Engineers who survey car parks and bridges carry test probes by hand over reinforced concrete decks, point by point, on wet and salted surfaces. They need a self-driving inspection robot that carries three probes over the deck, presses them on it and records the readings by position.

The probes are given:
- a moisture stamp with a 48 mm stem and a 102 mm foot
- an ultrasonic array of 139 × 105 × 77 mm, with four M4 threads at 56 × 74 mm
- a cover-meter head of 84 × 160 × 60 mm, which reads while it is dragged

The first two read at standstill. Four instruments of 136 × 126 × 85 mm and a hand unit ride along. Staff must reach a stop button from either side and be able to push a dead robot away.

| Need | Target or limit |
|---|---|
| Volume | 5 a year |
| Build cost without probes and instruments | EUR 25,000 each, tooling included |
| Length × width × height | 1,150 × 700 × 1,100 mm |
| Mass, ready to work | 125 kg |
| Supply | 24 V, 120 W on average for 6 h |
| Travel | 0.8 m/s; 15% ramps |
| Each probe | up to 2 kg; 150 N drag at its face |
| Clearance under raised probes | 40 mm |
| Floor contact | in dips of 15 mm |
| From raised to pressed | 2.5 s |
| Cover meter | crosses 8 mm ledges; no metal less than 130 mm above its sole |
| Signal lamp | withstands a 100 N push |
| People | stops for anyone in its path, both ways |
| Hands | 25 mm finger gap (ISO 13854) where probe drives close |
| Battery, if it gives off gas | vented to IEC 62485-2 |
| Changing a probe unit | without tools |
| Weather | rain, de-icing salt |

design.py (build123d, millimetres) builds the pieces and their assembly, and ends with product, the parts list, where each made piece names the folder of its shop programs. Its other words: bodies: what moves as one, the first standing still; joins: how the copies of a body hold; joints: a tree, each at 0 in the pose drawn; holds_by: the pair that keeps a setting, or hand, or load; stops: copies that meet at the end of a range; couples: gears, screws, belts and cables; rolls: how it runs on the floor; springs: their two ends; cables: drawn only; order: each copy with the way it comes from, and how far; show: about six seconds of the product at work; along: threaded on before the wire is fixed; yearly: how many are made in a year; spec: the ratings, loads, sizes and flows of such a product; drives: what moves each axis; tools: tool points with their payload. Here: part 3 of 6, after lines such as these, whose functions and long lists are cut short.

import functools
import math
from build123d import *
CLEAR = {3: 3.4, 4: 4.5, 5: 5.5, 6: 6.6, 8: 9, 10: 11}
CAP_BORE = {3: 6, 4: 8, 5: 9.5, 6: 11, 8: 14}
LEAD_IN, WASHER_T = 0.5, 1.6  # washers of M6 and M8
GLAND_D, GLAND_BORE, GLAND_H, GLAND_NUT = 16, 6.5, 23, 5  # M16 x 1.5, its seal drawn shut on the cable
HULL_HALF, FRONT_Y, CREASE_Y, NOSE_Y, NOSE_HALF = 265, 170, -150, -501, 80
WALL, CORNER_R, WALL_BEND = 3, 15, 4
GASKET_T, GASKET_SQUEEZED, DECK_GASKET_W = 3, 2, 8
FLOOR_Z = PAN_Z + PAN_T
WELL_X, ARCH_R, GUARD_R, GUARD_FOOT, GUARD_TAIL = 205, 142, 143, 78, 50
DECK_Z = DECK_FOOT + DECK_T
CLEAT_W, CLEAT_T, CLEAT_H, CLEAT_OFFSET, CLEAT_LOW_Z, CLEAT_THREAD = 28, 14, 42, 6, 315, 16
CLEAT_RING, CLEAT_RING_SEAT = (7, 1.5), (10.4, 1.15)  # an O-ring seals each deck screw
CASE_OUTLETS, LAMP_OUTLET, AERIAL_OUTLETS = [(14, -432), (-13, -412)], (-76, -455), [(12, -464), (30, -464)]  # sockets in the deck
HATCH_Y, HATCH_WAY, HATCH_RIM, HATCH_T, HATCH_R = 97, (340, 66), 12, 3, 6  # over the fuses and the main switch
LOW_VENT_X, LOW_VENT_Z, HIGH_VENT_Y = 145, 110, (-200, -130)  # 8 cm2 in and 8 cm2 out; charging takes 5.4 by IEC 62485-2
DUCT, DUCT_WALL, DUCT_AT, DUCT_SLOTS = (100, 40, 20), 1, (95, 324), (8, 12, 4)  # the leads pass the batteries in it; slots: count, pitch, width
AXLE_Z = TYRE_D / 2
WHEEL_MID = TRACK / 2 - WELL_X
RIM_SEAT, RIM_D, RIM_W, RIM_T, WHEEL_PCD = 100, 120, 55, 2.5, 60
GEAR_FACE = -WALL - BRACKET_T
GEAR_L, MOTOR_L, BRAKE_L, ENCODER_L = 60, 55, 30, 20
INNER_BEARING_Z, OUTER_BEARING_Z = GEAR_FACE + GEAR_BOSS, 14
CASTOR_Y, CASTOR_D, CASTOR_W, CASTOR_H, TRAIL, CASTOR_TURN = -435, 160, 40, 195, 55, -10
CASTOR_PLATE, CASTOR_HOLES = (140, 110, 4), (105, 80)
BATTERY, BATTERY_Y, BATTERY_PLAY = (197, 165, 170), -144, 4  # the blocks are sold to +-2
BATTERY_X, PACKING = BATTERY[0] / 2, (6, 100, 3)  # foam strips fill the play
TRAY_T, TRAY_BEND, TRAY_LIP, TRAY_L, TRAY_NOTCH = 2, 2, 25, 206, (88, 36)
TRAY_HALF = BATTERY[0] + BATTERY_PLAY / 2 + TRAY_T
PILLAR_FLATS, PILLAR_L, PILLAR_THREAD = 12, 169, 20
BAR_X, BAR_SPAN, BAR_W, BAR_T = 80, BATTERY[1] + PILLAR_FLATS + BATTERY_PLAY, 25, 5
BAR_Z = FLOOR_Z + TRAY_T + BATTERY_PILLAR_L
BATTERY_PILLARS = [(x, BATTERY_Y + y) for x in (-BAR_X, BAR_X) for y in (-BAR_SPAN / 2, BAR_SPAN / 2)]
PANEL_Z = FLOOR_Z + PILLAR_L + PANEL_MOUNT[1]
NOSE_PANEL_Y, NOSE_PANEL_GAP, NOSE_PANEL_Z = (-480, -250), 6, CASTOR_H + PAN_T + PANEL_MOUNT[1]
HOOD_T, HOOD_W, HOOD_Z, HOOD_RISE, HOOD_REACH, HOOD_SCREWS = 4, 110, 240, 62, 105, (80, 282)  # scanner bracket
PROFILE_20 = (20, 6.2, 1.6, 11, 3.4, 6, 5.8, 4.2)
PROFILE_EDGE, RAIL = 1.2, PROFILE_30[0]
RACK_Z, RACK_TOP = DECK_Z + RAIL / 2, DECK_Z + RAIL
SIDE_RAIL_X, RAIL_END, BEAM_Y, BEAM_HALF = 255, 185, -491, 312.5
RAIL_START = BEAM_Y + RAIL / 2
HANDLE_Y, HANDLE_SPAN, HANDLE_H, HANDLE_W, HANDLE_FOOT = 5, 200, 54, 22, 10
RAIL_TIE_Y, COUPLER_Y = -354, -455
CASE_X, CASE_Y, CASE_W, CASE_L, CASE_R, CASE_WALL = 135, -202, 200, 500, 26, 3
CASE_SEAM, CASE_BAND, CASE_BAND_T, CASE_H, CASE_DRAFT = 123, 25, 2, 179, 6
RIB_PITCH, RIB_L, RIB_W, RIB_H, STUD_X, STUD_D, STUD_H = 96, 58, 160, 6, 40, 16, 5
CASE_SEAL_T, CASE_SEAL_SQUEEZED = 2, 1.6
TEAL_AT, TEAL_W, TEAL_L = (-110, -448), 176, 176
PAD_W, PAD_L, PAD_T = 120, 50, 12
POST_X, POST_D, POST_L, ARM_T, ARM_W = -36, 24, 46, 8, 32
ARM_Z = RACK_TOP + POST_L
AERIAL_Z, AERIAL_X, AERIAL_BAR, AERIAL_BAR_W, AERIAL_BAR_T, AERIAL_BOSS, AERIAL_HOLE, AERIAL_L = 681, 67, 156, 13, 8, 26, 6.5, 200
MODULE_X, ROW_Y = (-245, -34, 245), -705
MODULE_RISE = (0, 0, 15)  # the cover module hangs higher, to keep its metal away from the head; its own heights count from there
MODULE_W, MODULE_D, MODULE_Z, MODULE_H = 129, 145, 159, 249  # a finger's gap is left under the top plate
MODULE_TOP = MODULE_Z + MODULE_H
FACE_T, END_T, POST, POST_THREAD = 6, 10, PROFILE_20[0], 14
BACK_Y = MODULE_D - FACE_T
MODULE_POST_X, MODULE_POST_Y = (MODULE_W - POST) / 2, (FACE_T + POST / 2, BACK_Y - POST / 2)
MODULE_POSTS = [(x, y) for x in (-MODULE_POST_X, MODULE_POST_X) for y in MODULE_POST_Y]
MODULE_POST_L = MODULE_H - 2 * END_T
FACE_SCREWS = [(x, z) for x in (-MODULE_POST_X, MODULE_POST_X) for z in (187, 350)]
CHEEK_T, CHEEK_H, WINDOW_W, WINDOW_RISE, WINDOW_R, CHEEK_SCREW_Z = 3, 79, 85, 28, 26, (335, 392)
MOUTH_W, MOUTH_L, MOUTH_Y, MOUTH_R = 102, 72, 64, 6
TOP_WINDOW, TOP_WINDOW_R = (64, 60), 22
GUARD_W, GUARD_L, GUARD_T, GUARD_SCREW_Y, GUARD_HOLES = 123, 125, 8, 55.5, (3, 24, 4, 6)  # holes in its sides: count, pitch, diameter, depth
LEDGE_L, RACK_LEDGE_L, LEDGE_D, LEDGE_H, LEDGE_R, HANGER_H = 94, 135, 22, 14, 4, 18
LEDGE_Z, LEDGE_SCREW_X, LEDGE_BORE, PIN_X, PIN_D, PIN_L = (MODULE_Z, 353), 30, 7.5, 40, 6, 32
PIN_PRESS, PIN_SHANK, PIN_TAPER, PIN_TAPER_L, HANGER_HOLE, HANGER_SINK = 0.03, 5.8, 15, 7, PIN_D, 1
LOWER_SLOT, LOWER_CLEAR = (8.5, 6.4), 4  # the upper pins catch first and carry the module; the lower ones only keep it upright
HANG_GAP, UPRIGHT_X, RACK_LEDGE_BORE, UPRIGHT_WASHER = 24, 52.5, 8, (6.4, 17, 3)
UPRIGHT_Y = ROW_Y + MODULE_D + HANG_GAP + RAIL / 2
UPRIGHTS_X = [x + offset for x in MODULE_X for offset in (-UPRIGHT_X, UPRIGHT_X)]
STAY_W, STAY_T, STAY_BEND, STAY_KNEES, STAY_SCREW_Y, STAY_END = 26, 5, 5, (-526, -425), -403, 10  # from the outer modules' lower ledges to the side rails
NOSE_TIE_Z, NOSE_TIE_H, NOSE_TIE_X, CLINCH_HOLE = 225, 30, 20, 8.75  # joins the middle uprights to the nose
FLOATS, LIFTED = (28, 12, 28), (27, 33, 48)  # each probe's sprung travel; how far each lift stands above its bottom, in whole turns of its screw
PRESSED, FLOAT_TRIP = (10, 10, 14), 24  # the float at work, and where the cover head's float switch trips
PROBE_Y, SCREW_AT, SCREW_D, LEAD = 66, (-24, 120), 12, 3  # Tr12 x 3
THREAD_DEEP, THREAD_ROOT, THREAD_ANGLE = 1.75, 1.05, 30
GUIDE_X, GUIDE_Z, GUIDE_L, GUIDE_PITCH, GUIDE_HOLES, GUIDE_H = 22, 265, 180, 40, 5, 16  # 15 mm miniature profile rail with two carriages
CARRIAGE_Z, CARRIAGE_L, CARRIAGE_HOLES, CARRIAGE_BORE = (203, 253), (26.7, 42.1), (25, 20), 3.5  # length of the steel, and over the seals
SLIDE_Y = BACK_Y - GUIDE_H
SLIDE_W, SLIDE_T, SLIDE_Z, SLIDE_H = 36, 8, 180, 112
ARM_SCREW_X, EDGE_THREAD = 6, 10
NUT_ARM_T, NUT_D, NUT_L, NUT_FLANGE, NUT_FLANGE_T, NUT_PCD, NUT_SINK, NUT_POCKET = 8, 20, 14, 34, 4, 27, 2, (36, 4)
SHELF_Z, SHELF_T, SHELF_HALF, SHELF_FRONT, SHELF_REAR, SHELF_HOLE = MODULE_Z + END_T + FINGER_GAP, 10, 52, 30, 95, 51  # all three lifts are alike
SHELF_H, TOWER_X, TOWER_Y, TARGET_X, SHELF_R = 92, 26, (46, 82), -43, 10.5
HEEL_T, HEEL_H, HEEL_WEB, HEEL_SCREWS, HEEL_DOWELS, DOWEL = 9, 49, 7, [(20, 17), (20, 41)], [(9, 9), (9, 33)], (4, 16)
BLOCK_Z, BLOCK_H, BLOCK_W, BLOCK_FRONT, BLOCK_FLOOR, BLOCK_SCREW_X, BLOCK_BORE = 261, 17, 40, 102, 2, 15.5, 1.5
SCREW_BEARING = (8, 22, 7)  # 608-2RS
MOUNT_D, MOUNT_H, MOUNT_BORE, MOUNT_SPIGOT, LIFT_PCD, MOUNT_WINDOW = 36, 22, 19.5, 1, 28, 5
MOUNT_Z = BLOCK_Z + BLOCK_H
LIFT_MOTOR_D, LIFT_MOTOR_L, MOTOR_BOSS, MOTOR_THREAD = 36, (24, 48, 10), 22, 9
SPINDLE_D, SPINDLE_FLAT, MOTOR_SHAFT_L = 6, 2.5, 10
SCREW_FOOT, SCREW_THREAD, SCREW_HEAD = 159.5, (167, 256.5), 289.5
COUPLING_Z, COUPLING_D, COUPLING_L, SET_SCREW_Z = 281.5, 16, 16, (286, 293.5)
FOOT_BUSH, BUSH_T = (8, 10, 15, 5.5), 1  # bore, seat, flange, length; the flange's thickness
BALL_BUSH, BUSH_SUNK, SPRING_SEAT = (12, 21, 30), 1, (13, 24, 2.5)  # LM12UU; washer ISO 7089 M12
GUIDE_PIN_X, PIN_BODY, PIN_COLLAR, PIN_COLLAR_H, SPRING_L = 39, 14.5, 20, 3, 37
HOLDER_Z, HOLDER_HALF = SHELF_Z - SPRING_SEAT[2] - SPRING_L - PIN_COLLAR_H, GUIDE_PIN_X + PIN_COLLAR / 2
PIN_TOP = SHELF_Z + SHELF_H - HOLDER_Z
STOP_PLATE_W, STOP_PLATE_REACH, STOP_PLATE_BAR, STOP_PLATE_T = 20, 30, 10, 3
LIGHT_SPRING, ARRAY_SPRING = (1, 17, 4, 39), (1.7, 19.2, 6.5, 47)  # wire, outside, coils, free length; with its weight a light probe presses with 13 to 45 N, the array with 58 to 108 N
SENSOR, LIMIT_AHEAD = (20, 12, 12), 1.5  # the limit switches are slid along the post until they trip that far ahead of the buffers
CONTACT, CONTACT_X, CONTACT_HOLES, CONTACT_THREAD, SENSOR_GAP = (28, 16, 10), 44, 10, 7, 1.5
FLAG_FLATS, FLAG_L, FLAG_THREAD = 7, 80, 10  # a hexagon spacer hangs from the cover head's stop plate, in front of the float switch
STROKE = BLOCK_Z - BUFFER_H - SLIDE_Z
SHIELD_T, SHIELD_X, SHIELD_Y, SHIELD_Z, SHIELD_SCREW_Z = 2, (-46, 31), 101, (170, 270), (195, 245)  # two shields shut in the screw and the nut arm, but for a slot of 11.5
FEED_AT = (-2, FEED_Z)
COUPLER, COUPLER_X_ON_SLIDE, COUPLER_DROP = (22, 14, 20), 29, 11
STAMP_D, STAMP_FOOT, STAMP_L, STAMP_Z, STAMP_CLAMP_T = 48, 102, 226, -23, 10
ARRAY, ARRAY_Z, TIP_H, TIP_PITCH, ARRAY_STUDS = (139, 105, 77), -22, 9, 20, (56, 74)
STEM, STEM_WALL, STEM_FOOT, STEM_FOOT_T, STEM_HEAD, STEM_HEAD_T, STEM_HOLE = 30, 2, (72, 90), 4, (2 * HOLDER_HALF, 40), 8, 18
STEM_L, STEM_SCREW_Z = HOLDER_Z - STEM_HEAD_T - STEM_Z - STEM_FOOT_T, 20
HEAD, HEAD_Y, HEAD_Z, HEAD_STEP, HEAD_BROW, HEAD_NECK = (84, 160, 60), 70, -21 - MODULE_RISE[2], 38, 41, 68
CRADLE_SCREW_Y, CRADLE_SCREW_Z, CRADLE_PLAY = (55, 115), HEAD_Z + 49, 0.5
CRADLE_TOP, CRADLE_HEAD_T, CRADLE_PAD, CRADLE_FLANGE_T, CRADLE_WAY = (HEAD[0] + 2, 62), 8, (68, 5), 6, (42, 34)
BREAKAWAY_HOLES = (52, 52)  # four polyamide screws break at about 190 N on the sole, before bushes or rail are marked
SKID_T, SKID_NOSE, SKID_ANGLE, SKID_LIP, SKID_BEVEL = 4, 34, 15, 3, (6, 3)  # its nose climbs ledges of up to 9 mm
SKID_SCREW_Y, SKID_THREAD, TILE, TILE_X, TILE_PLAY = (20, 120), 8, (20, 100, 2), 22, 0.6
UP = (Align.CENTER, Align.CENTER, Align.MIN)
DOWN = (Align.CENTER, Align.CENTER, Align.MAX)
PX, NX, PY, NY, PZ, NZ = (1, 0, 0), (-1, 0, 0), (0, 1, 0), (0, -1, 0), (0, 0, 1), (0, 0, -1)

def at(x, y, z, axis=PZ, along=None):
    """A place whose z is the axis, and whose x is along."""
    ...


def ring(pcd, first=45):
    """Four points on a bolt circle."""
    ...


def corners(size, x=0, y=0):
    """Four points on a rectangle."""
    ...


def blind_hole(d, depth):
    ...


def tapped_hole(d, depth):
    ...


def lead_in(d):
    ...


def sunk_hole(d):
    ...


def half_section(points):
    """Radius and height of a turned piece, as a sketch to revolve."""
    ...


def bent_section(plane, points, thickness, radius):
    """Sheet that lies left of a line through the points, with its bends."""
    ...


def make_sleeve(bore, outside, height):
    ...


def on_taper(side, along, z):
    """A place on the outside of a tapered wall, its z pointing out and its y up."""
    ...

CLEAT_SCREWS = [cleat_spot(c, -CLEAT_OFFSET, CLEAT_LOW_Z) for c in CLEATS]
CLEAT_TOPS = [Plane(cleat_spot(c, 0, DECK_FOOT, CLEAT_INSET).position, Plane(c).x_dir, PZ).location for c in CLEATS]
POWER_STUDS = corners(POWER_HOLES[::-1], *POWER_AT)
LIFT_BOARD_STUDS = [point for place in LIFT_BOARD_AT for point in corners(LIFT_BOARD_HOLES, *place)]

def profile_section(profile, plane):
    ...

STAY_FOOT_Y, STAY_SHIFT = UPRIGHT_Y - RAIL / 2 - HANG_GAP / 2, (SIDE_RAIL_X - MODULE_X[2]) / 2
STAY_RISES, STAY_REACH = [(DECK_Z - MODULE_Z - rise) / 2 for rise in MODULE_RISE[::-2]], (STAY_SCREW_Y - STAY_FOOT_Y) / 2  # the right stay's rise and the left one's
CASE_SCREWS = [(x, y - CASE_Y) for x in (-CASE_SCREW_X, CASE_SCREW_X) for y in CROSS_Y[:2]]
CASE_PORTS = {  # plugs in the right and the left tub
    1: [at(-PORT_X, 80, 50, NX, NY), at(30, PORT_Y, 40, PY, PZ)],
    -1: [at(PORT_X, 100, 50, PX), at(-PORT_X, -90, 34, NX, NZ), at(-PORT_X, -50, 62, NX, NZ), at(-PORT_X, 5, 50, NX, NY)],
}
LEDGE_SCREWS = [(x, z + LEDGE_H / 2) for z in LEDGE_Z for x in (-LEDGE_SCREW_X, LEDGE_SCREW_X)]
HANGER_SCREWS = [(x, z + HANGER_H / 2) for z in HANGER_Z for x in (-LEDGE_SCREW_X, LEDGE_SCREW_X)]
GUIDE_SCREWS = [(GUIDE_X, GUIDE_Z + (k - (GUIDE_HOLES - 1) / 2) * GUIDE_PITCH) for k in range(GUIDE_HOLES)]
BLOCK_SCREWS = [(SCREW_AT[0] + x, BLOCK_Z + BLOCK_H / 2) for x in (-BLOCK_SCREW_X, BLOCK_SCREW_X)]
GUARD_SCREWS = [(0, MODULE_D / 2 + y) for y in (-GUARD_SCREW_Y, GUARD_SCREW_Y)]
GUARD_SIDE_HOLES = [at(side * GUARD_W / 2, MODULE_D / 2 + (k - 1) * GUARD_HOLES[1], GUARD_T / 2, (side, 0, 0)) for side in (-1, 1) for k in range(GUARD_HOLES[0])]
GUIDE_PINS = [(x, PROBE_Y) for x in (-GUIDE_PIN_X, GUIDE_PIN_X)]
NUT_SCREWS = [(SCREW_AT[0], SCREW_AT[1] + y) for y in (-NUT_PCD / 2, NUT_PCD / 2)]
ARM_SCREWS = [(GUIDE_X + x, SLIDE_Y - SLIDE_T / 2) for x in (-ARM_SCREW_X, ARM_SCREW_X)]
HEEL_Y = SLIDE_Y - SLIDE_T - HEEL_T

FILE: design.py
CONTACT_SEAT = at(CONTACT_X, TOWER_Y[0], SHELF_H - SENSOR_GAP - CONTACT[0] / 2, NY, PZ)
CONTACT_SCREWS = [CONTACT_SEAT * Pos(z, 0) for z in (-CONTACT_HOLES / 2, CONTACT_HOLES / 2)]
FLOAT_SEAT = at(TOWER_X - SENSOR_GAP + CONTACT[0] / 2, TOWER_Y[0], SHELF_H - FLAG_L + FLOAT_TRIP, NY, NX)
FLOAT_SCREWS = [FLOAT_SEAT * Pos(x, 0) for x in (-CONTACT_HOLES / 2, CONTACT_HOLES / 2)]
FLAG_AT = (TOWER_X - 2 * SENSOR_GAP - FLAG_FLATS / 2, TOWER_Y[0] - CONTACT[2] / 2)
CARRIAGE_SCREWS = [point for z in CARRIAGE_Z for point in corners(CARRIAGE_HOLES, GUIDE_X, z)]
PIN_REACH = HANG_GAP / 2


def seen_from_behind(points):
    return [(-x, z) for x, z in points]


def face_blank():
    with BuildSketch() as blank:
        with Locations((0, MODULE_Z + MODULE_H / 2)):
            Rectangle(MODULE_W, MODULE_H)
    return blank.sketch


def make_front_plate():
    with BuildPart() as plate:
        extrude(face_blank(), -FACE_T)
        with Locations(*FACE_SCREWS):
            sunk_hole(4)
        with Locations(*LEDGE_SCREWS):
            Hole(2.5)
    return plate.part


def make_back_plate():
    with BuildPart() as plate:
        extrude(face_blank(), -FACE_T)
        with Locations(*FACE_SCREWS, *seen_from_behind(BLOCK_SCREWS)):
            sunk_hole(4)
        with Locations(*HANGER_SCREWS):
            Hole(2.5)
        with Locations(*seen_from_behind(GUIDE_SCREWS)):
            Hole(1.5)
        with Locations(*seen_from_behind([FEED_AT])):  # M16 x 1.5 socket
            Hole(GLAND_D / 2)
    return plate.part


def end_blank():
    with BuildSketch() as blank:
        with Locations((0, MODULE_D / 2)):
            Rectangle(MODULE_W, BACK_Y - FACE_T)
    return blank.sketch


def make_top_plate():
    with BuildPart() as plate:
        extrude(end_blank(), -END_T)
        with BuildSketch():
            with Locations((0, PROBE_Y)):
                RectangleRounded(*TOP_WINDOW, TOP_WINDOW_R)
        extrude(amount=-END_T, mode=Mode.SUBTRACT)
        with Locations(*MODULE_POSTS):
            sunk_hole(5)
    return plate.part


def mouth():
    with BuildSketch() as opening:
        with Locations((0, MOUTH_Y)):
            RectangleRounded(MOUTH_W, MOUTH_L, MOUTH_R)
    return opening.sketch


def make_bottom_plate():
    with BuildPart() as plate:
        extrude(end_blank(), END_T)
        extrude(mouth(), END_T, mode=Mode.SUBTRACT)
        with Locations(*[at(x, y, 0, NZ) for x, y in MODULE_POSTS]):
            sunk_hole(5)
        with Locations(*GUARD_SCREWS):
            Hole(2)
        with Locations((*SCREW_AT, END_T)):  # the nut's flange dips into it
            blind_hole(*NUT_POCKET)
        with Locations((*SCREW_AT, END_T - NUT_POCKET[1])):
            Hole(FOOT_BUSH[1] / 2)
            lead_in(FOOT_BUSH[1])
    return plate.part


def make_guard_frame():
    with BuildPart() as frame:
        with BuildSketch():
            with Locations((0, MODULE_D / 2)):
                RectangleRounded(GUARD_W, GUARD_L, 4)
        extrude(amount=GUARD_T)
        extrude(mouth(), GUARD_T, mode=Mode.SUBTRACT)
        with Locations(*[at(x, y, 0, NZ) for x, y in GUARD_SCREWS]):
            sunk_hole(4)
        with Locations(*GUARD_SIDE_HOLES):
            blind_hole(*GUARD_HOLES[2:])
    return frame.part


def make_module_post():
    with BuildPart() as post:
        extrude(profile_section(PROFILE_20, Plane.XY), MODULE_POST_L)
        with Locations(at(0, 0, MODULE_POST_L), at(0, 0, 0, NZ)):
            blind_hole(5, POST_THREAD)
    return post.part


def make_cheek():
    """The arched head of a side window."""
    low = MODULE_TOP - CHEEK_H
    with BuildPart() as cheek:
        with BuildSketch():
            with Locations((0, low + CHEEK_H / 2)):
                Rectangle(MODULE_D, CHEEK_H)
            with Locations((0, low)):
                RectangleRounded(WINDOW_W, 2 * WINDOW_RISE, WINDOW_R, mode=Mode.SUBTRACT)
            with Locations(*[(y - MODULE_D / 2, z) for y in MODULE_POST_Y for z in CHEEK_SCREW_Z]):
                Circle(CLEAR[4] / 2, mode=Mode.SUBTRACT)
        extrude(amount=CHEEK_T)
    return cheek.part


def coupling_bar(length, height, screw, screw_x, bore_deep):
    """A ledge or hanger: it seats at y = 0 and stands out toward -y."""
    with BuildPart() as bar:
        with BuildSketch() as plan:
            Rectangle(length, LEDGE_D, align=(Align.CENTER, Align.MAX))
            fillet(plan.vertices().group_by(Axis.Y)[0], LEDGE_R)
        extrude(amount=height)
        with Locations(*[at(x, -LEDGE_D, height / 2, NY) for x in (-screw_x, screw_x)]):
            CounterBoreHole(CLEAR[screw] / 2, CAP_BORE[screw] / 2, bore_deep)
    return bar.part


def make_ledge(length=LEDGE_L, screw=5, screw_x=LEDGE_SCREW_X, bore_deep=LEDGE_BORE):
    with BuildPart() as ledge:
        add(coupling_bar(length, LEDGE_H, screw, screw_x, bore_deep))
        with Locations((0, -PIN_REACH, LEDGE_H)):
            Hole(3)
            with GridLocations(2 * PIN_X, 0, 2, 1):
                Hole(PIN_D / 2)
                lead_in(PIN_D)
    return ledge.part


def make_rack_ledge():
    return make_ledge(RACK_LEDGE_L, 6, UPRIGHT_X, RACK_LEDGE_BORE)


def make_hanger():
    with BuildPart() as hanger:
        add(coupling_bar(LEDGE_L, HANGER_H, 5, LEDGE_SCREW_X, LEDGE_BORE))
        with Locations(at(0, -PIN_REACH, 0, NZ)):
            Hole(CLEAR[6] / 2)
            with GridLocations(2 * PIN_X, 0, 2, 1):
                CounterSinkHole(HANGER_HOLE / 2, HANGER_HOLE / 2 + HANGER_SINK, counter_sink_angle=90)
    return hanger.part


def make_lower_hanger():
    with BuildPart() as hanger:
        add(coupling_bar(LEDGE_L, HANGER_H, 5, LEDGE_SCREW_X, LEDGE_BORE))
        with BuildSketch(), Locations((0, -PIN_REACH)), GridLocations(2 * PIN_X, 0, 2, 1):
            SlotOverall(*LOWER_SLOT)
        extrude(amount=HANGER_H, mode=Mode.SUBTRACT)
    return hanger.part


def ledge_pin_outline():
    seat, r, c = (PIN_D + PIN_PRESS) / 2, PIN_SHANK / 2, LEAD_IN
    return [(seat - c, 0), (seat, c), (seat, LEDGE_H - c), (r, LEDGE_H), (r, PIN_L - PIN_TAPER_L), (r - PIN_TAPER_L * math.tan(math.radians(PIN_TAPER)), PIN_L)]


def make_ledge_pin():
    """Its taper finds a hanger that is up to 3 mm aside."""
    with BuildPart() as pin:
        revolve(half_section([(0, 0), *ledge_pin_outline(), (0, PIN_L)]), Axis.Z)
    return pin.part


SHIELD_SEAT = BACK_Y - POST
SHIELD_SCREWS = [at(-MODULE_POST_X, SHIELD_SEAT - SHIELD_T, z, NY) for z in SHIELD_SCREW_Z]
ARM_SHIELD_X = MODULE_POST_X - POST / 2 - SHIELD_T
ARM_SHIELD_SCREWS = [at(ARM_SHIELD_X, MODULE_POST_Y[1], z, NX) for z in SHIELD_SCREW_Z]


def make_screw_shield():
    """Its tab is screwed to the left rear post."""
    line = [(SHIELD_X[1], SHIELD_Y), (SHIELD_X[0], SHIELD_Y), (SHIELD_X[0], SHIELD_SEAT), (-MODULE_W / 2, SHIELD_SEAT)]
    with BuildPart() as shield:
        extrude(bent_section(Plane.XY.offset(SHIELD_Z[0]), line, SHIELD_T, SHIELD_T), SHIELD_Z[1] - SHIELD_Z[0], dir=PZ)
        with Locations(*SHIELD_SCREWS):
            blind_hole(CLEAR[4], SHIELD_T)
    return shield.part


def make_arm_shield():
    """It is screwed to the right rear post; its x is the module's y, and its y the height."""
    with BuildPart() as shield:
        with BuildSketch():
            with Locations(((SHIELD_Y + BACK_Y - 1) / 2, sum(SHIELD_Z) / 2)):
                RectangleRounded(BACK_Y - 1 - SHIELD_Y, SHIELD_Z[1] - SHIELD_Z[0], 1)
            with Locations(*[(MODULE_POST_Y[1], z) for z in SHIELD_SCREW_Z]):
                Circle(CLEAR[4] / 2, mode=Mode.SUBTRACT)
        extrude(amount=SHIELD_T)
    return shield.part


# Lift

def guide_section(play):
    w, waist, h = 7.5 + play, 6.3 + play, 10 + play
    half = [(w, -play), (w, 4.5), (waist, 5.8), (waist, 6.8), (w, 8), (w, h)]
    with BuildSketch(Plane.YZ) as section:
        Polygon(*half, *[(-y, z) for y, z in half[::-1]], align=None)
    return section.sketch


def make_guide_rail():
    with BuildPart() as rail:
        extrude(guide_section(0), GUIDE_L / 2, both=True)
        with Locations((0, 0, 10)), GridLocations(GUIDE_PITCH, 0, GUIDE_HOLES, 1):
            CounterBoreHole(1.75, 3, 4.5)
    return rail.part


def make_carriage():
    with BuildPart() as carriage:
        with Locations((0, 0, 4)):
            Box(CARRIAGE_L[0], 32, GUIDE_H - 4, align=UP)
            Box(CARRIAGE_L[1], 31, GUIDE_H - 4.6, align=UP)
        extrude(guide_section(0.05), 30, both=True, mode=Mode.SUBTRACT)
        with Locations(*[(z, x, GUIDE_H) for x, z in corners(CARRIAGE_HOLES)]):
            blind_hole(3, 4)
    return carriage.part


def make_slide_plate():
    """It stands on the nut arm; its front face is z = 0 and y is its height."""
    with BuildPart() as plate:
        with Locations((GUIDE_X, SLIDE_Z, 0)):
            Box(SLIDE_W, SLIDE_H, SLIDE_T, align=(Align.CENTER, Align.MIN, Align.MAX))
        with Locations(*CARRIAGE_SCREWS):
            CounterBoreHole(CLEAR[3] / 2, CAP_BORE[3] / 2, CARRIAGE_BORE)
        with Locations(*[(x, SHELF_Z + z) for x, z in HEEL_SCREWS]):
            Hole(3)
        with Locations(*[(x, SHELF_Z + z) for x, z in HEEL_DOWELS]):
            Hole(DOWEL[0] / 2)
            lead_in(DOWEL[0])
        with Locations((COUPLER_X_ON_SLIDE, SLIDE_Z + SLIDE_H - COUPLER_DROP)):
            Hole(2)
        with Locations(*[at(x, SLIDE_Z, -SLIDE_T / 2, NY) for x, _ in ARM_SCREWS]):
            tapped_hole(4, EDGE_THREAD)
    return plate.part


def make_nut_arm():
    x, y = SCREW_AT
    with BuildPart() as arm:
        with BuildSketch() as plan:
            Polygon((x - 18, y - 17), (GUIDE_X + SLIDE_W / 2, y - 17), (GUIDE_X + SLIDE_W / 2, y + 6), (0, y + 6), (0, y + 18), (x - 18, y + 18), align=None)
            fillet(plan.vertices(), 4)
        extrude(amount=NUT_ARM_T)
        with Locations(SCREW_AT):
            Hole(NUT_D / 2)
        with Locations(at(x, y, 0, NZ)):
            lead_in(NUT_D)
        with Locations(*NUT_SCREWS):
            Hole(1.5)
        with Locations(*[at(*p, 0, NZ) for p in ARM_SCREWS]):
            sunk_hole(4)
    return arm.part


def shelf_plan():
    """The limit switches see the edge at TARGET_X."""
    back, left, right, step = SLIDE_Y - SLIDE_T, GUIDE_X - SLIDE_W / 2, GUIDE_X + SLIDE_W / 2, (TARGET_X, TOWER_Y[0] - 4)
    with BuildSketch() as plan:
        Polygon((TARGET_X, SHELF_FRONT), (SHELF_HALF, SHELF_FRONT), (SHELF_HALF, SHELF_REAR), (right, SHELF_REAR), (right, back), (left, back), (left, SHELF_REAR), (-SHELF_HALF, SHELF_REAR),
                (-SHELF_HALF, TOWER_Y[0] + 6), step, align=None)
        fillet([plan.vertices().sort_by_distance((x, y, 0))[0] for x, y in ((left, SHELF_REAR), (right, SHELF_REAR), step)], SHELF_R)
    return plan.sketch


SHELF_CHANNELS = [  # what is cut away in front of the two towers, behind them and between them: from, to, width, floor
    ((-SHELF_HALF - 14, TOWER_Y[0] - 13), (SHELF_HALF + 14, TOWER_Y[0] - 13), 26, SHELF_T),
    ((-SHELF_HALF - 14, TOWER_Y[1] + 18), (SHELF_HALF + 14, TOWER_Y[1] + 18), 36, HEEL_H),
    ((0, TOWER_Y[0] - 14), (0, SHELF_REAR), 2 * TOWER_X, SHELF_T)]
NOTCH_W, NOTCH_END = HEEL_Y - SHELF_REAR, GUIDE_X + SLIDE_W / 2 - HEEL_WEB  # the screw shield stands in this notch
NOTCH_L, NOTCH_AT = 2 * NOTCH_END, (0, SHELF_REAR + NOTCH_W / 2)
HEEL_DOWEL_HOLE, HEEL_SLOT_L = DOWEL[0] + 0.02, 5  # the upper dowel stands in a slot, which takes up the error of their spacing
HEEL_HOLE, HEEL_SLOT = [at(x, HEEL_Y + HEEL_T, z, PY, PZ) for x, z in HEEL_DOWELS]


def make_shelf():
    """A tower with two ball bushes guides each pin; a web reaches between the shields to the heel, which two dowels square on the slide plate."""
    with BuildPart() as shelf:
        extrude(shelf_plan(), SHELF_H)
        for (x0, y0), (x1, y1), width, floor in SHELF_CHANNELS:
            with Locations(((x0 + x1) / 2, (y0 + y1) / 2, floor)):
                Box(x1 - x0 or width, y1 - y0 or width, SHELF_H, align=UP, mode=Mode.SUBTRACT)
        with BuildSketch(), Locations(NOTCH_AT):
            SlotOverall(NOTCH_L, NOTCH_W)
        extrude(amount=HEEL_H, mode=Mode.SUBTRACT)
        with Locations((0, PROBE_Y)):
            Hole(SHELF_HOLE / 2)
        with Locations(*GUIDE_PINS):
            Hole(BALL_BUSH[1] / 2)
        with Locations(*[at(x, y, z, axis) for x, y in GUIDE_PINS for z, axis in ((0, NZ), (SHELF_H, PZ))]):
            lead_in(BALL_BUSH[1])
        with Locations(*CONTACT_SCREWS, *FLOAT_SCREWS):
            tapped_hole(3, CONTACT_THREAD)
        with Locations(*[at(x, HEEL_Y, z, NY) for x, z in HEEL_SCREWS]):
            blind_hole(CLEAR[6], HEEL_T)
        with Locations(HEEL_HOLE):
            blind_hole(HEEL_DOWEL_HOLE, HEEL_T)
            lead_in(HEEL_DOWEL_HOLE)
        with BuildSketch(Plane(HEEL_SLOT)):
            SlotOverall(HEEL_SLOT_L, HEEL_DOWEL_HOLE)
        extrude(amount=-HEEL_T, mode=Mode.SUBTRACT)
        with BuildSketch(Plane(HEEL_SLOT)):  # its lead-in
            SlotOverall(HEEL_SLOT_L + 2 * LEAD_IN, HEEL_DOWEL_HOLE + 2 * LEAD_IN)
        extrude(amount=-LEAD_IN, taper=45, mode=Mode.SUBTRACT)
    return shelf.part


def make_bearing_block():
    """Its origin is under the screw's axis."""
    back = BACK_Y - SCREW_AT[1]
    with BuildPart() as block:
        with Locations((0, back, 0)):
            Box(BLOCK_W, BACK_Y - BLOCK_FRONT, BLOCK_H, align=(Align.CENTER, Align.MAX, Align.MIN))
        Hole(MOUNT_BORE / 2)
        with Locations((0, 0, BLOCK_H)):
            blind_hole(SCREW_BEARING[1], BLOCK_H - BLOCK_FLOOR)
            lead_in(SCREW_BEARING[1])
        with Locations(*[at(x, y, 0, NZ) for x, y in ring(LIFT_PCD)]):
            CounterBoreHole(CLEAR[3] / 2, CAP_BORE[3] / 2, BLOCK_BORE)
        with Locations(*[at(x, back, BLOCK_H / 2, PY) for x in (-BLOCK_SCREW_X, BLOCK_SCREW_X)]):
            tapped_hole(4, EDGE_THREAD)
    return block.part


def mount_outline():
    spigot, r, bore, seat = SCREW_BEARING[1] / 2 - 0.03, MOUNT_D / 2, MOUNT_BORE / 2, MOTOR_BOSS / 2 + 0.03
    outside = [(spigot - 0.3, -MOUNT_SPIGOT), (spigot, 0.3 - MOUNT_SPIGOT), (spigot, 0), (r, 0), (r, MOUNT_H)]
    return outside, [(bore, -MOUNT_SPIGOT), (bore, MOUNT_H - 3), (seat, MOUNT_H - 3), (seat, MOUNT_H - 0.3), (seat + 0.3, MOUNT_H)]


def make_motor_mount():
    outside, bore = mount_outline()
    with BuildPart() as mount:
        revolve(half_section(outside + bore[::-1]), Axis.Z)
        with Locations(*ring(LIFT_PCD)):
            Hole(CLEAR[3] / 2)
        with Locations(*[at(0, -MOUNT_D / 2, z - MOUNT_Z, NY) for z in SET_SCREW_Z]):  # a key reaches the set screws
            blind_hole(MOUNT_WINDOW, MOUNT_D / 2)
    return mount.part


SCREW_SHOULDER = BLOCK_Z + BLOCK_FLOOR
LOCK_NUT_Z = SCREW_SHOULDER + 2 * SCREW_BEARING[2]


SCREW_GROOVE, NUT_GROOVE = (163, 32), (-3.5, 7)  # where the right-hand groove starts on +x, and its turns


def trapezoid_groove(crest, deep, start, turns):
    """The turns of a groove that goes from the radius crest inward, or outward if deep is negative."""
    over = math.copysign(0.2, deep)
    mouth = THREAD_ROOT / 2 + abs(deep + over) * math.tan(math.radians(THREAD_ANGLE / 2))
    with BuildPart(mode=Mode.PRIVATE) as turn:
        sweep(half_section([(crest + over, -mouth), (crest + over, mouth), (crest - deep, THREAD_ROOT / 2), (crest - deep, -THREAD_ROOT / 2)]), Edge.make_helix(LEAD, LEAD, crest), is_frenet=True)
    return [turn.part.moved(Pos(0, 0, start + k * LEAD)) for k in range(turns)]


def lead_screw_outline():
    foot, r, root, seat, end = FOOT_BUSH[0] / 2 - 0.025, SCREW_D / 2, 4.2, SCREW_BEARING[0] / 2, SPINDLE_D / 2 - 0.01
    low, high = SCREW_THREAD
    return [(foot - LEAD_IN, SCREW_FOOT), (foot, SCREW_FOOT + LEAD_IN), (foot, low), (r, low + r - foot), (r, high), (root, high), (root, BLOCK_Z), (r, BLOCK_Z),
            (r, SCREW_SHOULDER), (seat, SCREW_SHOULDER), (seat, COUPLING_Z - seat + end), (end, COUPLING_Z), (end, SCREW_HEAD - 0.3), (end - 0.3, SCREW_HEAD)]


def make_lead_screw():
    with BuildPart() as screw:
        revolve(half_section([(0, SCREW_FOOT), *lead_screw_outline(), (0, SCREW_HEAD)]), Axis.Z)
        with Locations((0, -SPINDLE_FLAT, COUPLING_Z + 1)):
            Box(SPINDLE_D, SPINDLE_D, SCREW_HEAD - COUPLING_Z, align=(Align.CENTER, Align.MAX, Align.MIN), mode=Mode.SUBTRACT)
        add(trapezoid_groove(SCREW_D / 2, THREAD_DEEP, *SCREW_GROOVE), mode=Mode.SUBTRACT)
    return screw.part


def lead_nut_outline():
    r = NUT_D / 2 - 0.03
    return [(NUT_FLANGE / 2, 0), (NUT_FLANGE / 2, NUT_FLANGE_T), (r, NUT_FLANGE_T), (r, NUT_L - LEAD_IN), (r - LEAD_IN, NUT_L)]


def lead_nut_bore():
    """Countersunk past the thread's root at both ends."""
    r = (SCREW_D - LEAD) / 2
    return [(r + NUT_SINK, NUT_L), (r, NUT_L - NUT_SINK), (r, NUT_SINK), (r + NUT_SINK, 0)]


def make_lead_nut():
    with BuildPart() as nut:
        revolve(half_section([*lead_nut_outline(), *lead_nut_bore()]), Axis.Z)
        add(trapezoid_groove((SCREW_D - LEAD) / 2, -THREAD_DEEP, *NUT_GROOVE), mode=Mode.SUBTRACT)
        with GridLocations(0, NUT_PCD, 1, 2):
            Hole(CLEAR[3] / 2)
    return nut.part


def make_coupling():
    with BuildPart() as coupling:
        Cylinder(COUPLING_D / 2, COUPLING_L, align=UP)
        Hole(SPINDLE_D / 2)
        chamfer(coupling.edges().filter_by(GeomType.CIRCLE), 0.3)
        with Locations(*[at(0, -COUPLING_D / 2, z - COUPLING_Z, NY) for z in SET_SCREW_Z]):
            blind_hole(4, COUPLING_D / 2)
    return coupling.part


def make_lift_gearbox():
    with BuildPart() as gearbox:
        Cylinder(LIFT_MOTOR_D / 2, LIFT_MOTOR_L[0], align=UP)
        Cylinder(MOTOR_BOSS / 2, 2, align=DOWN)
        with Locations(at(0, 0, -2, NZ)):
            blind_hole(SPINDLE_D + 0.1, 12)
        with Locations(*[at(x, y, 0, NZ) for x, y in ring(LIFT_PCD)]):
            blind_hole(3, MOTOR_THREAD)
    return gearbox.part


def make_lift_motor_shaft():
    with BuildPart() as shaft:
        with Locations((0, 0, 9.9)):
            Cylinder(SPINDLE_D / 2, 9.9 + MOTOR_SHAFT_L, align=DOWN)
        with Locations((0, -SPINDLE_FLAT, -3)):
            Box(SPINDLE_D, SPINDLE_D, MOTOR_SHAFT_L, align=(Align.CENTER, Align.MAX, Align.MAX), mode=Mode.SUBTRACT)
    return shaft.part


def guide_pin_outline(travel):
    """The shoulder under the shank meets the spring seat at the end of the travel."""
    collar, body, shank = PIN_COLLAR / 2, PIN_BODY / 2, BALL_BUSH[0] / 2 - 0.015  # chrome takes the shank to 11.99
    stop = PIN_COLLAR_H + SPRING_L - travel
    return [(collar, 0), (collar, PIN_COLLAR_H), (body, PIN_COLLAR_H), (body, stop), (shank, stop), (shank, PIN_TOP - 1), (shank - 1, PIN_TOP)]


def make_guide_pin(travel=FLOATS[0]):
    """One screw, with play in its bore, clamps stop plate, pin and holder; it is tightened from above when both pins stand in their bushes."""
    r, c = CLEAR[6] / 2, LEAD_IN
    with BuildPart() as pin:
        revolve(half_section([(r + c, 0), *guide_pin_outline(travel), (r + c, PIN_TOP), (r, PIN_TOP - c), (r, c)]), Axis.Z)
    return pin.part


def make_array_pin():
    return make_guide_pin(FLOATS[1])


def make_stop_plate():
    """The probe hangs on it, by both pins; the contact switch loses sight of it when the probe has risen 2 mm."""
    half = GUIDE_PIN_X + STOP_PLATE_W / 2
    with BuildPart() as plate:
        with BuildSketch() as plan:
            Polygon((-half, STOP_PLATE_W / 2), (-half, -STOP_PLATE_W / 2), (-GUIDE_PIN_X, -STOP_PLATE_REACH), (half, -STOP_PLATE_REACH), (half, STOP_PLATE_W / 2), align=None)
            with Locations((0, STOP_PLATE_BAR - STOP_PLATE_REACH)):  # the probe's lead passes
                Rectangle(2 * (half - STOP_PLATE_W), 2 * STOP_PLATE_REACH, align=(Align.CENTER, Align.MIN), mode=Mode.SUBTRACT)
            fillet(plan.vertices(), 4)
            with GridLocations(2 * GUIDE_PIN_X, 0, 2, 1):
                Circle(CLEAR[6] / 2, mode=Mode.SUBTRACT)
            with Locations((FLAG_AT[0], FLAG_AT[1] - PROBE_Y)):
                Circle(4.2 / 2, mode=Mode.SUBTRACT)
        extrude(amount=STOP_PLATE_T)
    return plate.part


def make_flag():
    with BuildPart() as flag:
        with BuildSketch():
            RegularPolygon(FLAG_FLATS / 2, 6, major_radius=False, rotation=30)
        extrude(amount=-FLAG_L)
        with Locations(at(0, 0, 0), at(0, 0, -FLAG_L, NZ)):
            blind_hole(4, FLAG_THREAD)
    return flag.part


def make_spring(size):
    return make_sleeve(size[1] - 2 * size[0], size[1], SPRING_L)


def make_light_spring():
    return make_spring(LIGHT_SPRING)


def make_array_spring():
    return make_spring(ARRAY_SPRING)


def make_proximity_switch():
    """It senses at +x."""
    with BuildPart() as switch:
        Box(*SENSOR, align=UP)
        chamfer(switch.edges().filter_by(Axis.X).group_by(Axis.Z)[-1], 1)
        Hole(CLEAR[4] / 2)
    return switch.part


def make_contact_switch():
    """It senses at +x."""
    with BuildPart() as switch:
        Box(*CONTACT, align=UP)
        chamfer(switch.edges().filter_by(Axis.X).group_by(Axis.Z)[-1], 1)
        with GridLocations(CONTACT_HOLES, 0, 2, 1):
            Hole(CLEAR[3] / 2)
    return switch.part


def make_lead_coupler():
    with BuildPart() as coupler:
        with BuildSketch():
            RectangleRounded(COUPLER[0], COUPLER[2], 5)
        extrude(amount=COUPLER[1])
        Hole(CLEAR[4] / 2)
    return coupler.part


# Probes and their holders

STAMP_NOSE, STAMP_SLIT = 12, 1.5
STAMP_SCREW = at(STAMP_NOSE, -32, -STAMP_CLAMP_T / 2, PX)

def stamp_clamp_plan():
    with BuildSketch() as plan:
        Polygon((-STAMP_NOSE, -36), (STAMP_NOSE, -36), (STAMP_NOSE, -26), (HOLDER_HALF, -12), (HOLDER_HALF, 12), (16, 31), (-16, 31), (-HOLDER_HALF, 12), (-HOLDER_HALF, -12), (-STAMP_NOSE, -26), align=None)
        fillet(plan.vertices().filter_by(lambda v: v.Y == -26), 3.5)
    return plan.sketch


def make_stamp_clamp():
    with BuildPart() as clamp:
        with BuildSketch():
            add(stamp_clamp_plan())
            Circle(STAMP_D / 2, mode=Mode.SUBTRACT)
            Rectangle(STAMP_SLIT, 40, align=(Align.CENTER, Align.MAX), mode=Mode.SUBTRACT)
            with GridLocations(2 * GUIDE_PIN_X, 0, 2, 1):
                Circle(3, mode=Mode.SUBTRACT)
        extrude(amount=-STAMP_CLAMP_T)
        with Locations(STAMP_SCREW):
            blind_hole(CLEAR[4], STAMP_NOSE)
            Hole(2)
    return clamp.part


def make_stamp_probe():
    r, foot = STAMP_D / 2, STAMP_FOOT / 2
    with BuildPart() as probe:
        revolve(half_section([(0, 0), (foot - 1, 0), (foot, 1), (foot, 9), (foot - 1, 10), (33, 10), (33, 15), (r, 15), (r, STAMP_L - 2), (r - 2, STAMP_L), (6, STAMP_L), (6, STAMP_L + 8), (0, STAMP_L + 8)]), Axis.Z)
        with Locations((0, 0, 15)), PolarLocations(29, 4, 20):
            Cylinder(2.75, 3, align=UP)
    return probe.part


def make_array_body():
    with BuildPart() as array:
        with BuildSketch():
            RectangleRounded(*ARRAY[:2], 18)
        extrude(amount=ARRAY[2])
        fillet(array.edges().group_by(Axis.Z)[-1], 11)
        chamfer(array.edges().group_by(Axis.Z)[0], 1.5)
        with Locations((0, 0, ARRAY[2])):
            Cylinder(6, 8, align=UP)
            with Locations(*corners(ARRAY_STUDS)):
                blind_hole(4, 12)
    return array.part


def make_array_tips():
    """Twenty-four sprung dry-contact elements with ceramic tips."""
    with BuildPart() as tips:
        Box(6 * TIP_PITCH - 4, 4 * TIP_PITCH - 4, 1, align=DOWN)
        with GridLocations(TIP_PITCH, TIP_PITCH, 6, 4):
            Cone(1.5, 6, TIP_H, align=DOWN)
    return tips.part


def make_stem_foot():
    with BuildPart() as foot:
        with BuildSketch():
            RectangleRounded(*STEM_FOOT, 8)
            Circle(STEM_HOLE / 2, mode=Mode.SUBTRACT)
            with Locations(*corners(ARRAY_STUDS)):
                Circle(CLEAR[4] / 2, mode=Mode.SUBTRACT)
        extrude(amount=STEM_FOOT_T)
    return foot.part


STEM_SCREW = at(0, -STEM / 2, STEM_SCREW_Z, NY)  # it holds the clip of the array's lead


def make_stem_tube():
    with BuildPart() as tube:
        with BuildSketch():
            RectangleRounded(STEM, STEM, 2 * STEM_WALL)
            RectangleRounded(STEM - 2 * STEM_WALL, STEM - 2 * STEM_WALL, STEM_WALL, mode=Mode.SUBTRACT)
        extrude(amount=STEM_L)
        with Locations(STEM_SCREW):
            blind_hole(4, 2 * STEM_WALL)
    return tube.part


def make_stem_head():
    with BuildPart() as head:
        with BuildSketch():
            RectangleRounded(*STEM_HEAD, 8)
            Circle(STEM_HOLE / 2, mode=Mode.SUBTRACT)
            with GridLocations(2 * GUIDE_PIN_X, 0, 2, 1):
                Circle(3, mode=Mode.SUBTRACT)
        extrude(amount=-STEM_HEAD_T)
    return head.part


HEAD_PLUG = at(26, HEAD_Y + HEAD[1] / 2 + 16, HEAD_Z + 28, PY)
CRADLE_SCREWS = [at(side * (HEAD[0] / 2 + 4), y, CRADLE_SCREW_Z, (side, 0, 0)) for side in (-1, 1) for y in CRADLE_SCREW_Y]
SKID_SCREWS = [at(0, y, HEAD_Z - SKID_T, NZ) for y in SKID_SCREW_Y]
BREAKAWAYS, TILES = corners(BREAKAWAY_HOLES, 0, PROBE_Y), [(x, HEAD_Y) for x in (-TILE_X, TILE_X)]
CRADLE_Z = HOLDER_Z - CRADLE_HEAD_T
CRADLE_FLANGE_Z = CRADLE_Z - CRADLE_PAD[1] - CRADLE_FLANGE_T


def make_cover_head():
    """The eddy-current head, in the module's coordinates."""
    front = HEAD_Y - HEAD[1] / 2
    with BuildPart() as head:
        with BuildSketch(Plane.XY.offset(HEAD_Z)):
            with Locations((0, HEAD_Y)):
                RectangleRounded(*HEAD[:2], 3)
        extrude(amount=HEAD_STEP)
        with BuildSketch(Plane.XY.offset(HEAD_Z + HEAD_STEP)):
            with Locations((0, front + HEAD_BROW / 2 - 1)):
                RectangleRounded(HEAD[0] + 3, HEAD_BROW + 1, 4)
            with Locations((0, HEAD_Y)):
                Rectangle(HEAD_NECK, HEAD[1] - 6)
        extrude(amount=HEAD[2] - HEAD_STEP)
        with Locations((0, front, HEAD_Z + 2), (HEAD[0] / 2, front + 62, HEAD_Z + 2), (-HEAD[0] / 2, front + 62, HEAD_Z + 2)):  # marks over the coil's middle
            Box(2, 2, HEAD_STEP - 2, align=UP, mode=Mode.SUBTRACT)
        with Locations(HEAD_PLUG):
            Cylinder(7, 16, align=DOWN)
        with Locations(*CRADLE_SCREWS):
            blind_hole(5, 27)
        with Locations(*SKID_SCREWS):
            blind_hole(4, SKID_T + SKID_THREAD)
    return head.part


def make_cradle():
    """A saddle over the head, four stays and a column; it and its screws are plastic, so that the nearest metal on it is 166 mm over the sole."""
    roof, half, front = HEAD_Z + HEAD[2], HEAD[0] / 2 + 4, HEAD_Y - HEAD[1] / 2 + HEAD_BROW + 1
    with BuildPart() as cradle:
        with BuildSketch(Plane.XZ.offset(-front)) as saddle:
            with Locations((0, HEAD_Z + HEAD_STEP + 1)):
                Rectangle(2 * half, HEAD[2] - HEAD_STEP + 6, align=(Align.CENTER, Align.MIN))
            fillet(saddle.vertices().group_by(Axis.Y)[-1], 5)
            with Locations((0, roof)):
                Rectangle(HEAD_NECK + CRADLE_PLAY, HEAD[2], align=(Align.CENTER, Align.MAX), mode=Mode.SUBTRACT)
        extrude(amount=-112)
        with BuildSketch(Plane.XY.offset(roof + 5)):
            with Locations((0, PROBE_Y)):
                RectangleRounded(52, 44, 8)
                with GridLocations(74, 50, 2, 2):
                    Circle(5)
        extrude(amount=CRADLE_FLANGE_Z - roof - 5)
        with BuildSketch(Plane.XY.offset(CRADLE_FLANGE_Z)), Locations((0, PROBE_Y)):
            RectangleRounded(*CRADLE_TOP, 6)
        extrude(amount=CRADLE_FLANGE_T)
        with Locations((0, PROBE_Y, CRADLE_Z)):  # the pad keeps clear of the pin screws' tips
            Box(CRADLE_PAD[0], CRADLE_TOP[1], CRADLE_PAD[1], align=DOWN)
        with BuildSketch(Plane.XY.offset(roof + 5)), Locations((0, PROBE_Y)):
            RectangleRounded(*CRADLE_WAY, 3)
        extrude(amount=CRADLE_Z - roof - 5, mode=Mode.SUBTRACT)
        with Locations(*[(x, y, CRADLE_Z) for x, y in BREAKAWAYS]):
            blind_hole(CLEAR[3], CRADLE_Z - CRADLE_FLANGE_Z)
        with Locations(*CRADLE_SCREWS):
            blind_hole(CLEAR[5], 13)
    return cradle.part


def make_cradle_head():
    """The guide pins stand on it, and their screws clamp metal on metal; the cradle hangs under it."""
    with BuildPart() as head:
        with BuildSketch():
            RectangleRounded(*CRADLE_TOP, 6)
            RectangleRounded(2 * HOLDER_HALF, PIN_COLLAR + 4, 4)
            RectangleRounded(*CRADLE_WAY, 3, mode=Mode.SUBTRACT)
        extrude(amount=-CRADLE_HEAD_T)
        with GridLocations(2 * GUIDE_PIN_X, 0, 2, 1):
            Hole(3)
        with Locations(*corners(BREAKAWAY_HOLES)):
            Hole(CLEAR[3] / 2)
    return head.part


def make_skid():
    """A shoe that two screws hold under the cover head; it runs on two alumina tiles, and the meter's zero takes its thickness off."""
    rear, front, half, sole = HEAD_Y - HEAD[1] / 2 + 1, HEAD_Y + HEAD[1] / 2, HEAD[0] / 2 - 1, HEAD_Z - SKID_T
    tip, (run, rise) = sole + SKID_NOSE * math.tan(math.radians(SKID_ANGLE)), SKID_BEVEL
    with BuildPart() as skid:
        with BuildSketch(Plane.YZ):  # its nose bears on the head's leading end
            Polygon((rear, HEAD_Z), (rear, sole + rise), (rear + 2 * run, sole), (front, sole), (front + SKID_NOSE, tip), (front + SKID_NOSE, tip + SKID_LIP), (front, tip + SKID_LIP), (front, HEAD_Z), align=None)
        extrude(amount=half, both=True)
        with BuildSketch(Plane.XZ):
            Polygon((half - run, sole), (half, sole), (half, sole + rise), align=None)
            mirror(about=Plane.YZ)
        extrude(amount=front + SKID_NOSE, both=True, mode=Mode.SUBTRACT)
        with Locations(*[(x, y, sole) for x, y in TILES]):
            Box(TILE[0] + TILE_PLAY, TILE[1] + TILE_PLAY, TILE[2], align=UP, mode=Mode.SUBTRACT)
        with Locations(*SKID_SCREWS):
            sunk_hole(4)
    return skid.part


def make_wear_tile():
    with BuildPart() as tile:
        Box(*TILE, align=UP)
        chamfer(tile.edges().group_by(Axis.Z)[0], LEAD_IN)
    return tile.part


# Where each piece sits

def each(frames, places):
    """Every place in every frame."""
    return [frame * (place if isinstance(place, Location) else Pos(*place)) for frame in frames for place in places]


def raised(places, z):
    return each(places, [(0, 0, z)])


def flat(points, z, axis=PZ):
    return [at(x, y, z, axis) for x, y in points]


def slot_nuts(screws, grip, profile, turn=0):
    """Hammer nuts under the lips of a slot that runs along the screws' x, or along their y if turned."""
    return each(screws, [Location((0, 0, -grip - profile[2]), (0, 0, turn))])


HERE = [Location()]
DRIVES = [at(side * WELL_X, 0, AXLE_Z, (side, 0, 0), (0, side, 0)) for side in (1, -1)]
AXLE_BEARINGS = each(DRIVES, [(0, 0, INNER_BEARING_Z), (0, 0, OUTER_BEARING_Z)])
WHEEL_WASHERS = each(DRIVES, flat(ring(WHEEL_PCD), WHEEL_MID + RIM_T))
MOTOR_Z = GEAR_FACE - GEAR_L
FORK = Location((0, CASTOR_Y, CASTOR_H), (0, 0, CASTOR_TURN))
CASTOR_BOLTS = corners(CASTOR_HOLES, 0, CASTOR_Y)
BATTERIES = [Pos(x, BATTERY_Y, FLOOR_Z + TRAY_T) for x in (-BATTERY_X, BATTERY_X)]
BATTERY_PACKING = [*[at(side * (TRAY_HALF - TRAY_T), BATTERY_Y, FLOOR_Z + TRAY_LIP - PACKING[0], (-side, 0, 0), PZ) for side in (-1, 1)],
                   *[at(x, y + way * PILLAR_FLATS / 2, FLOOR_Z + BATTERY[2] / 2, (0, way, 0)) for (x, y), way in zip(BATTERY_PILLARS, (1, -1) * 2)]]
BATTERY_BARS = [Pos(x, BATTERY_Y, BAR_Z) for x in (-BAR_X, BAR_X)]
POWER_STANDOFFS, LIFT_STANDOFFS = flat(POWER_STUDS, PANEL_Z), flat(LIFT_BOARD_STUDS, NOSE_PANEL_Z)
DECK_SOCKETS = flat(CASE_OUTLETS, DECK_Z) + [at(*LAMP_OUTLET, DECK_Z, PZ, NY)]
HATCH_PLACE = Pos(0, HATCH_Y, DECK_Z + GASKET_SQUEEZED)
LID_PLACE = Pos(0, BATTERY_Y, DECK_Z + GASKET_SQUEEZED)
HIGH_VENTS = [at(0, y, DECK_Z + GASKET_SQUEEZED + HATCH_T) for y in HIGH_VENT_Y]
DUCTS = raised([on_taper(side, *DUCT_AT) for side in (1, -1)], -WALL)
HOOD_BOLTS = [at(x * HOOD_SCREWS[0] / 2, FRONT_Y + HOOD_T, HOOD_SCREWS[1], PY) for x in (-1, 1)]

UPRIGHT_FACE = UPRIGHT_Y - RAIL / 2
UPRIGHT_SCREWS = [at(x, RAIL_START, RACK_Z, PY) for x in UPRIGHTS_X]
RACK_LEDGES = [Pos(x, UPRIGHT_FACE, z + rise) for x, rise in zip(MODULE_X, MODULE_RISE) for z in LEDGE_Z]
RACK_LEDGE_SCREWS = each(RACK_LEDGES, [at(x, RACK_LEDGE_BORE - LEDGE_D, LEDGE_H / 2, NY) for x in (-UPRIGHT_X, UPRIGHT_X)])
STAYS = [Location((side * (MODULE_X[2] + STAY_SHIFT), STAY_FOOT_Y + STAY_REACH, DECK_Z - rise - STAY_T / 2), (90 - 90 * side, 0, 0)) for side, rise in zip((1, -1), STAY_RISES)]
STAY_HEADS = [(side * SIDE_RAIL_X, STAY_SCREW_Y) for side in (1, -1)]
NOSE_TIE = at(MODULE_X[1], NOSE_Y, NOSE_TIE_Z, PY)
LEDGE_PINS = [(x, -PIN_REACH, 0) for x in (-PIN_X, PIN_X)]
HANDLES = [Pos(x, HANDLE_Y, RACK_TOP) for x in (-SIDE_RAIL_X, SIDE_RAIL_X)]
HANDLE_SCREWS = each(HANDLES, [(0, y, HANDLE_FOOT) for y in (-HANDLE_SPAN / 2, HANDLE_SPAN / 2)])
BULKHEAD_COUPLER = at(SIDE_RAIL_X + RAIL / 2, COUPLER_Y, RACK_Z, PZ, NY)
COUPLER_SCREW = BULKHEAD_COUPLER * at(-9, 4, 0, PY)

CASES = [Pos(side * CASE_X, CASE_Y, RACK_TOP) for side in (1, -1)]
CASE_SEATS = each(CASES, flat(CASE_SCREWS, CASE_WALL))
CASE_WASHERS = raised(CASE_SEATS, CASE_SEAL_SQUEEZED)
CASE_PLUGS = each(CASES[:1], CASE_PORTS[1]) + each(CASES[1:], CASE_PORTS[-1])
LID_TOP = RACK_TOP + CASE_H + RIB_H
TEAL = Pos(*TEAL_AT, LID_TOP + PAD_T)
MAST = [Pos(0, BEAM_Y, 0)]
AERIALS = each(MAST, [(x, 0, AERIAL_Z + AERIAL_BAR_T) for x in (-AERIAL_X, AERIAL_X)])
MAST_POST_SCREW = MAST[0] * Pos(POST_X, 0, ARM_Z + ARM_T)

MODULES = [Pos(x, ROW_Y, rise) for x, rise in zip(MODULE_X, MODULE_RISE)]
SLIDES = [module * Pos(0, 0, lifted) for module, lifted in zip(MODULES, LIFTED)]
FRONTS, BACKS = each(MODULES, [at(0, 0, 0, NY)]), each(MODULES, [at(0, MODULE_D, 0, PY, NX)])
CHEEKS = each(MODULES, [at(side * MODULE_W / 2, MODULE_D / 2, 0, (side, 0, 0), (0, side, 0)) for side in (1, -1)])
PLATE_SCREWS = each(FRONTS + BACKS, flat(FACE_SCREWS, 0))
CHEEK_SCREWS = each(CHEEKS, [(y - MODULE_D / 2, z, CHEEK_T) for y in MODULE_POST_Y for z in CHEEK_SCREW_Z])
LEDGES = each(MODULES, [(0, 0, z) for z in LEDGE_Z])
SCREW_AXES = each(MODULES, [(*SCREW_AT, 0)])
SCREW_BEARINGS = each(SCREW_AXES, [(0, 0, SCREW_SHOULDER + k * SCREW_BEARING[2]) for k in (0, 1)])
SLIDE_FACES = each(SLIDES, [at(0, SLIDE_Y - SLIDE_T, 0, NY)])
PIN_FEET = each(SLIDES, flat(GUIDE_PINS, HOLDER_Z))
LIMIT_SWITCHES = each(MODULES, [at(-MODULE_POST_X, FACE_T + POST, SHELF_Z + z, PY) for z in (LIMIT_AHEAD, SHELF_T + STROKE - LIMIT_AHEAD)])
SHELVES = raised(SLIDES, SHELF_Z)
CONTACT_SWITCHES, FLOAT_SWITCH = each(SHELVES, [CONTACT_SEAT]), SHELVES[2] * FLOAT_SEAT
FLAG = SHELVES[2] * Pos(*FLAG_AT, SHELF_H)
SHIELD_SEATS = each(MODULES, SHIELD_SCREWS + ARM_SHIELD_SCREWS)
SPRING_FEET = raised(PIN_FEET, PIN_COLLAR_H)
LEAD_COUPLERS = each(SLIDES[:2], [at(COUPLER_X_ON_SLIDE, SLIDE_Y - SLIDE_T, SLIDE_Z + SLIDE_H - COUPLER_DROP, NY)])
FEED_SOCKETS = [module * at(FEED_AT[0], MODULE_D, FEED_AT[1], PY, along) for module, along in zip(MODULES, (PX, NZ, PX))]
STAMP_CLAMP = SLIDES[0] * Pos(0, PROBE_Y, HOLDER_Z)
ARRAY_AXIS = [SLIDES[1] * Pos(0, PROBE_Y, 0)]

PLACES = {
    "Floor pan": HERE, "Front wall": HERE, "Right wall": HERE, "Left wall": HERE,
    "Well wall": [at(x, 0, AXLE_Z, PX) for x in (WELL_X - WALL, -WELL_X)],
    "Right mudguard": [Pos(WELL_X, 0, 0)], "Left mudguard": [Pos(-WELL_X, 0, 0)],
    "Cleat": CLEAT_TOPS, "Cleat ring": each(CLEAT_TOPS, [(CLEAT_OFFSET, 0, -CLEAT_RING_SEAT[1] / 2)]),
    "Cleat screw": CLEAT_SCREWS,
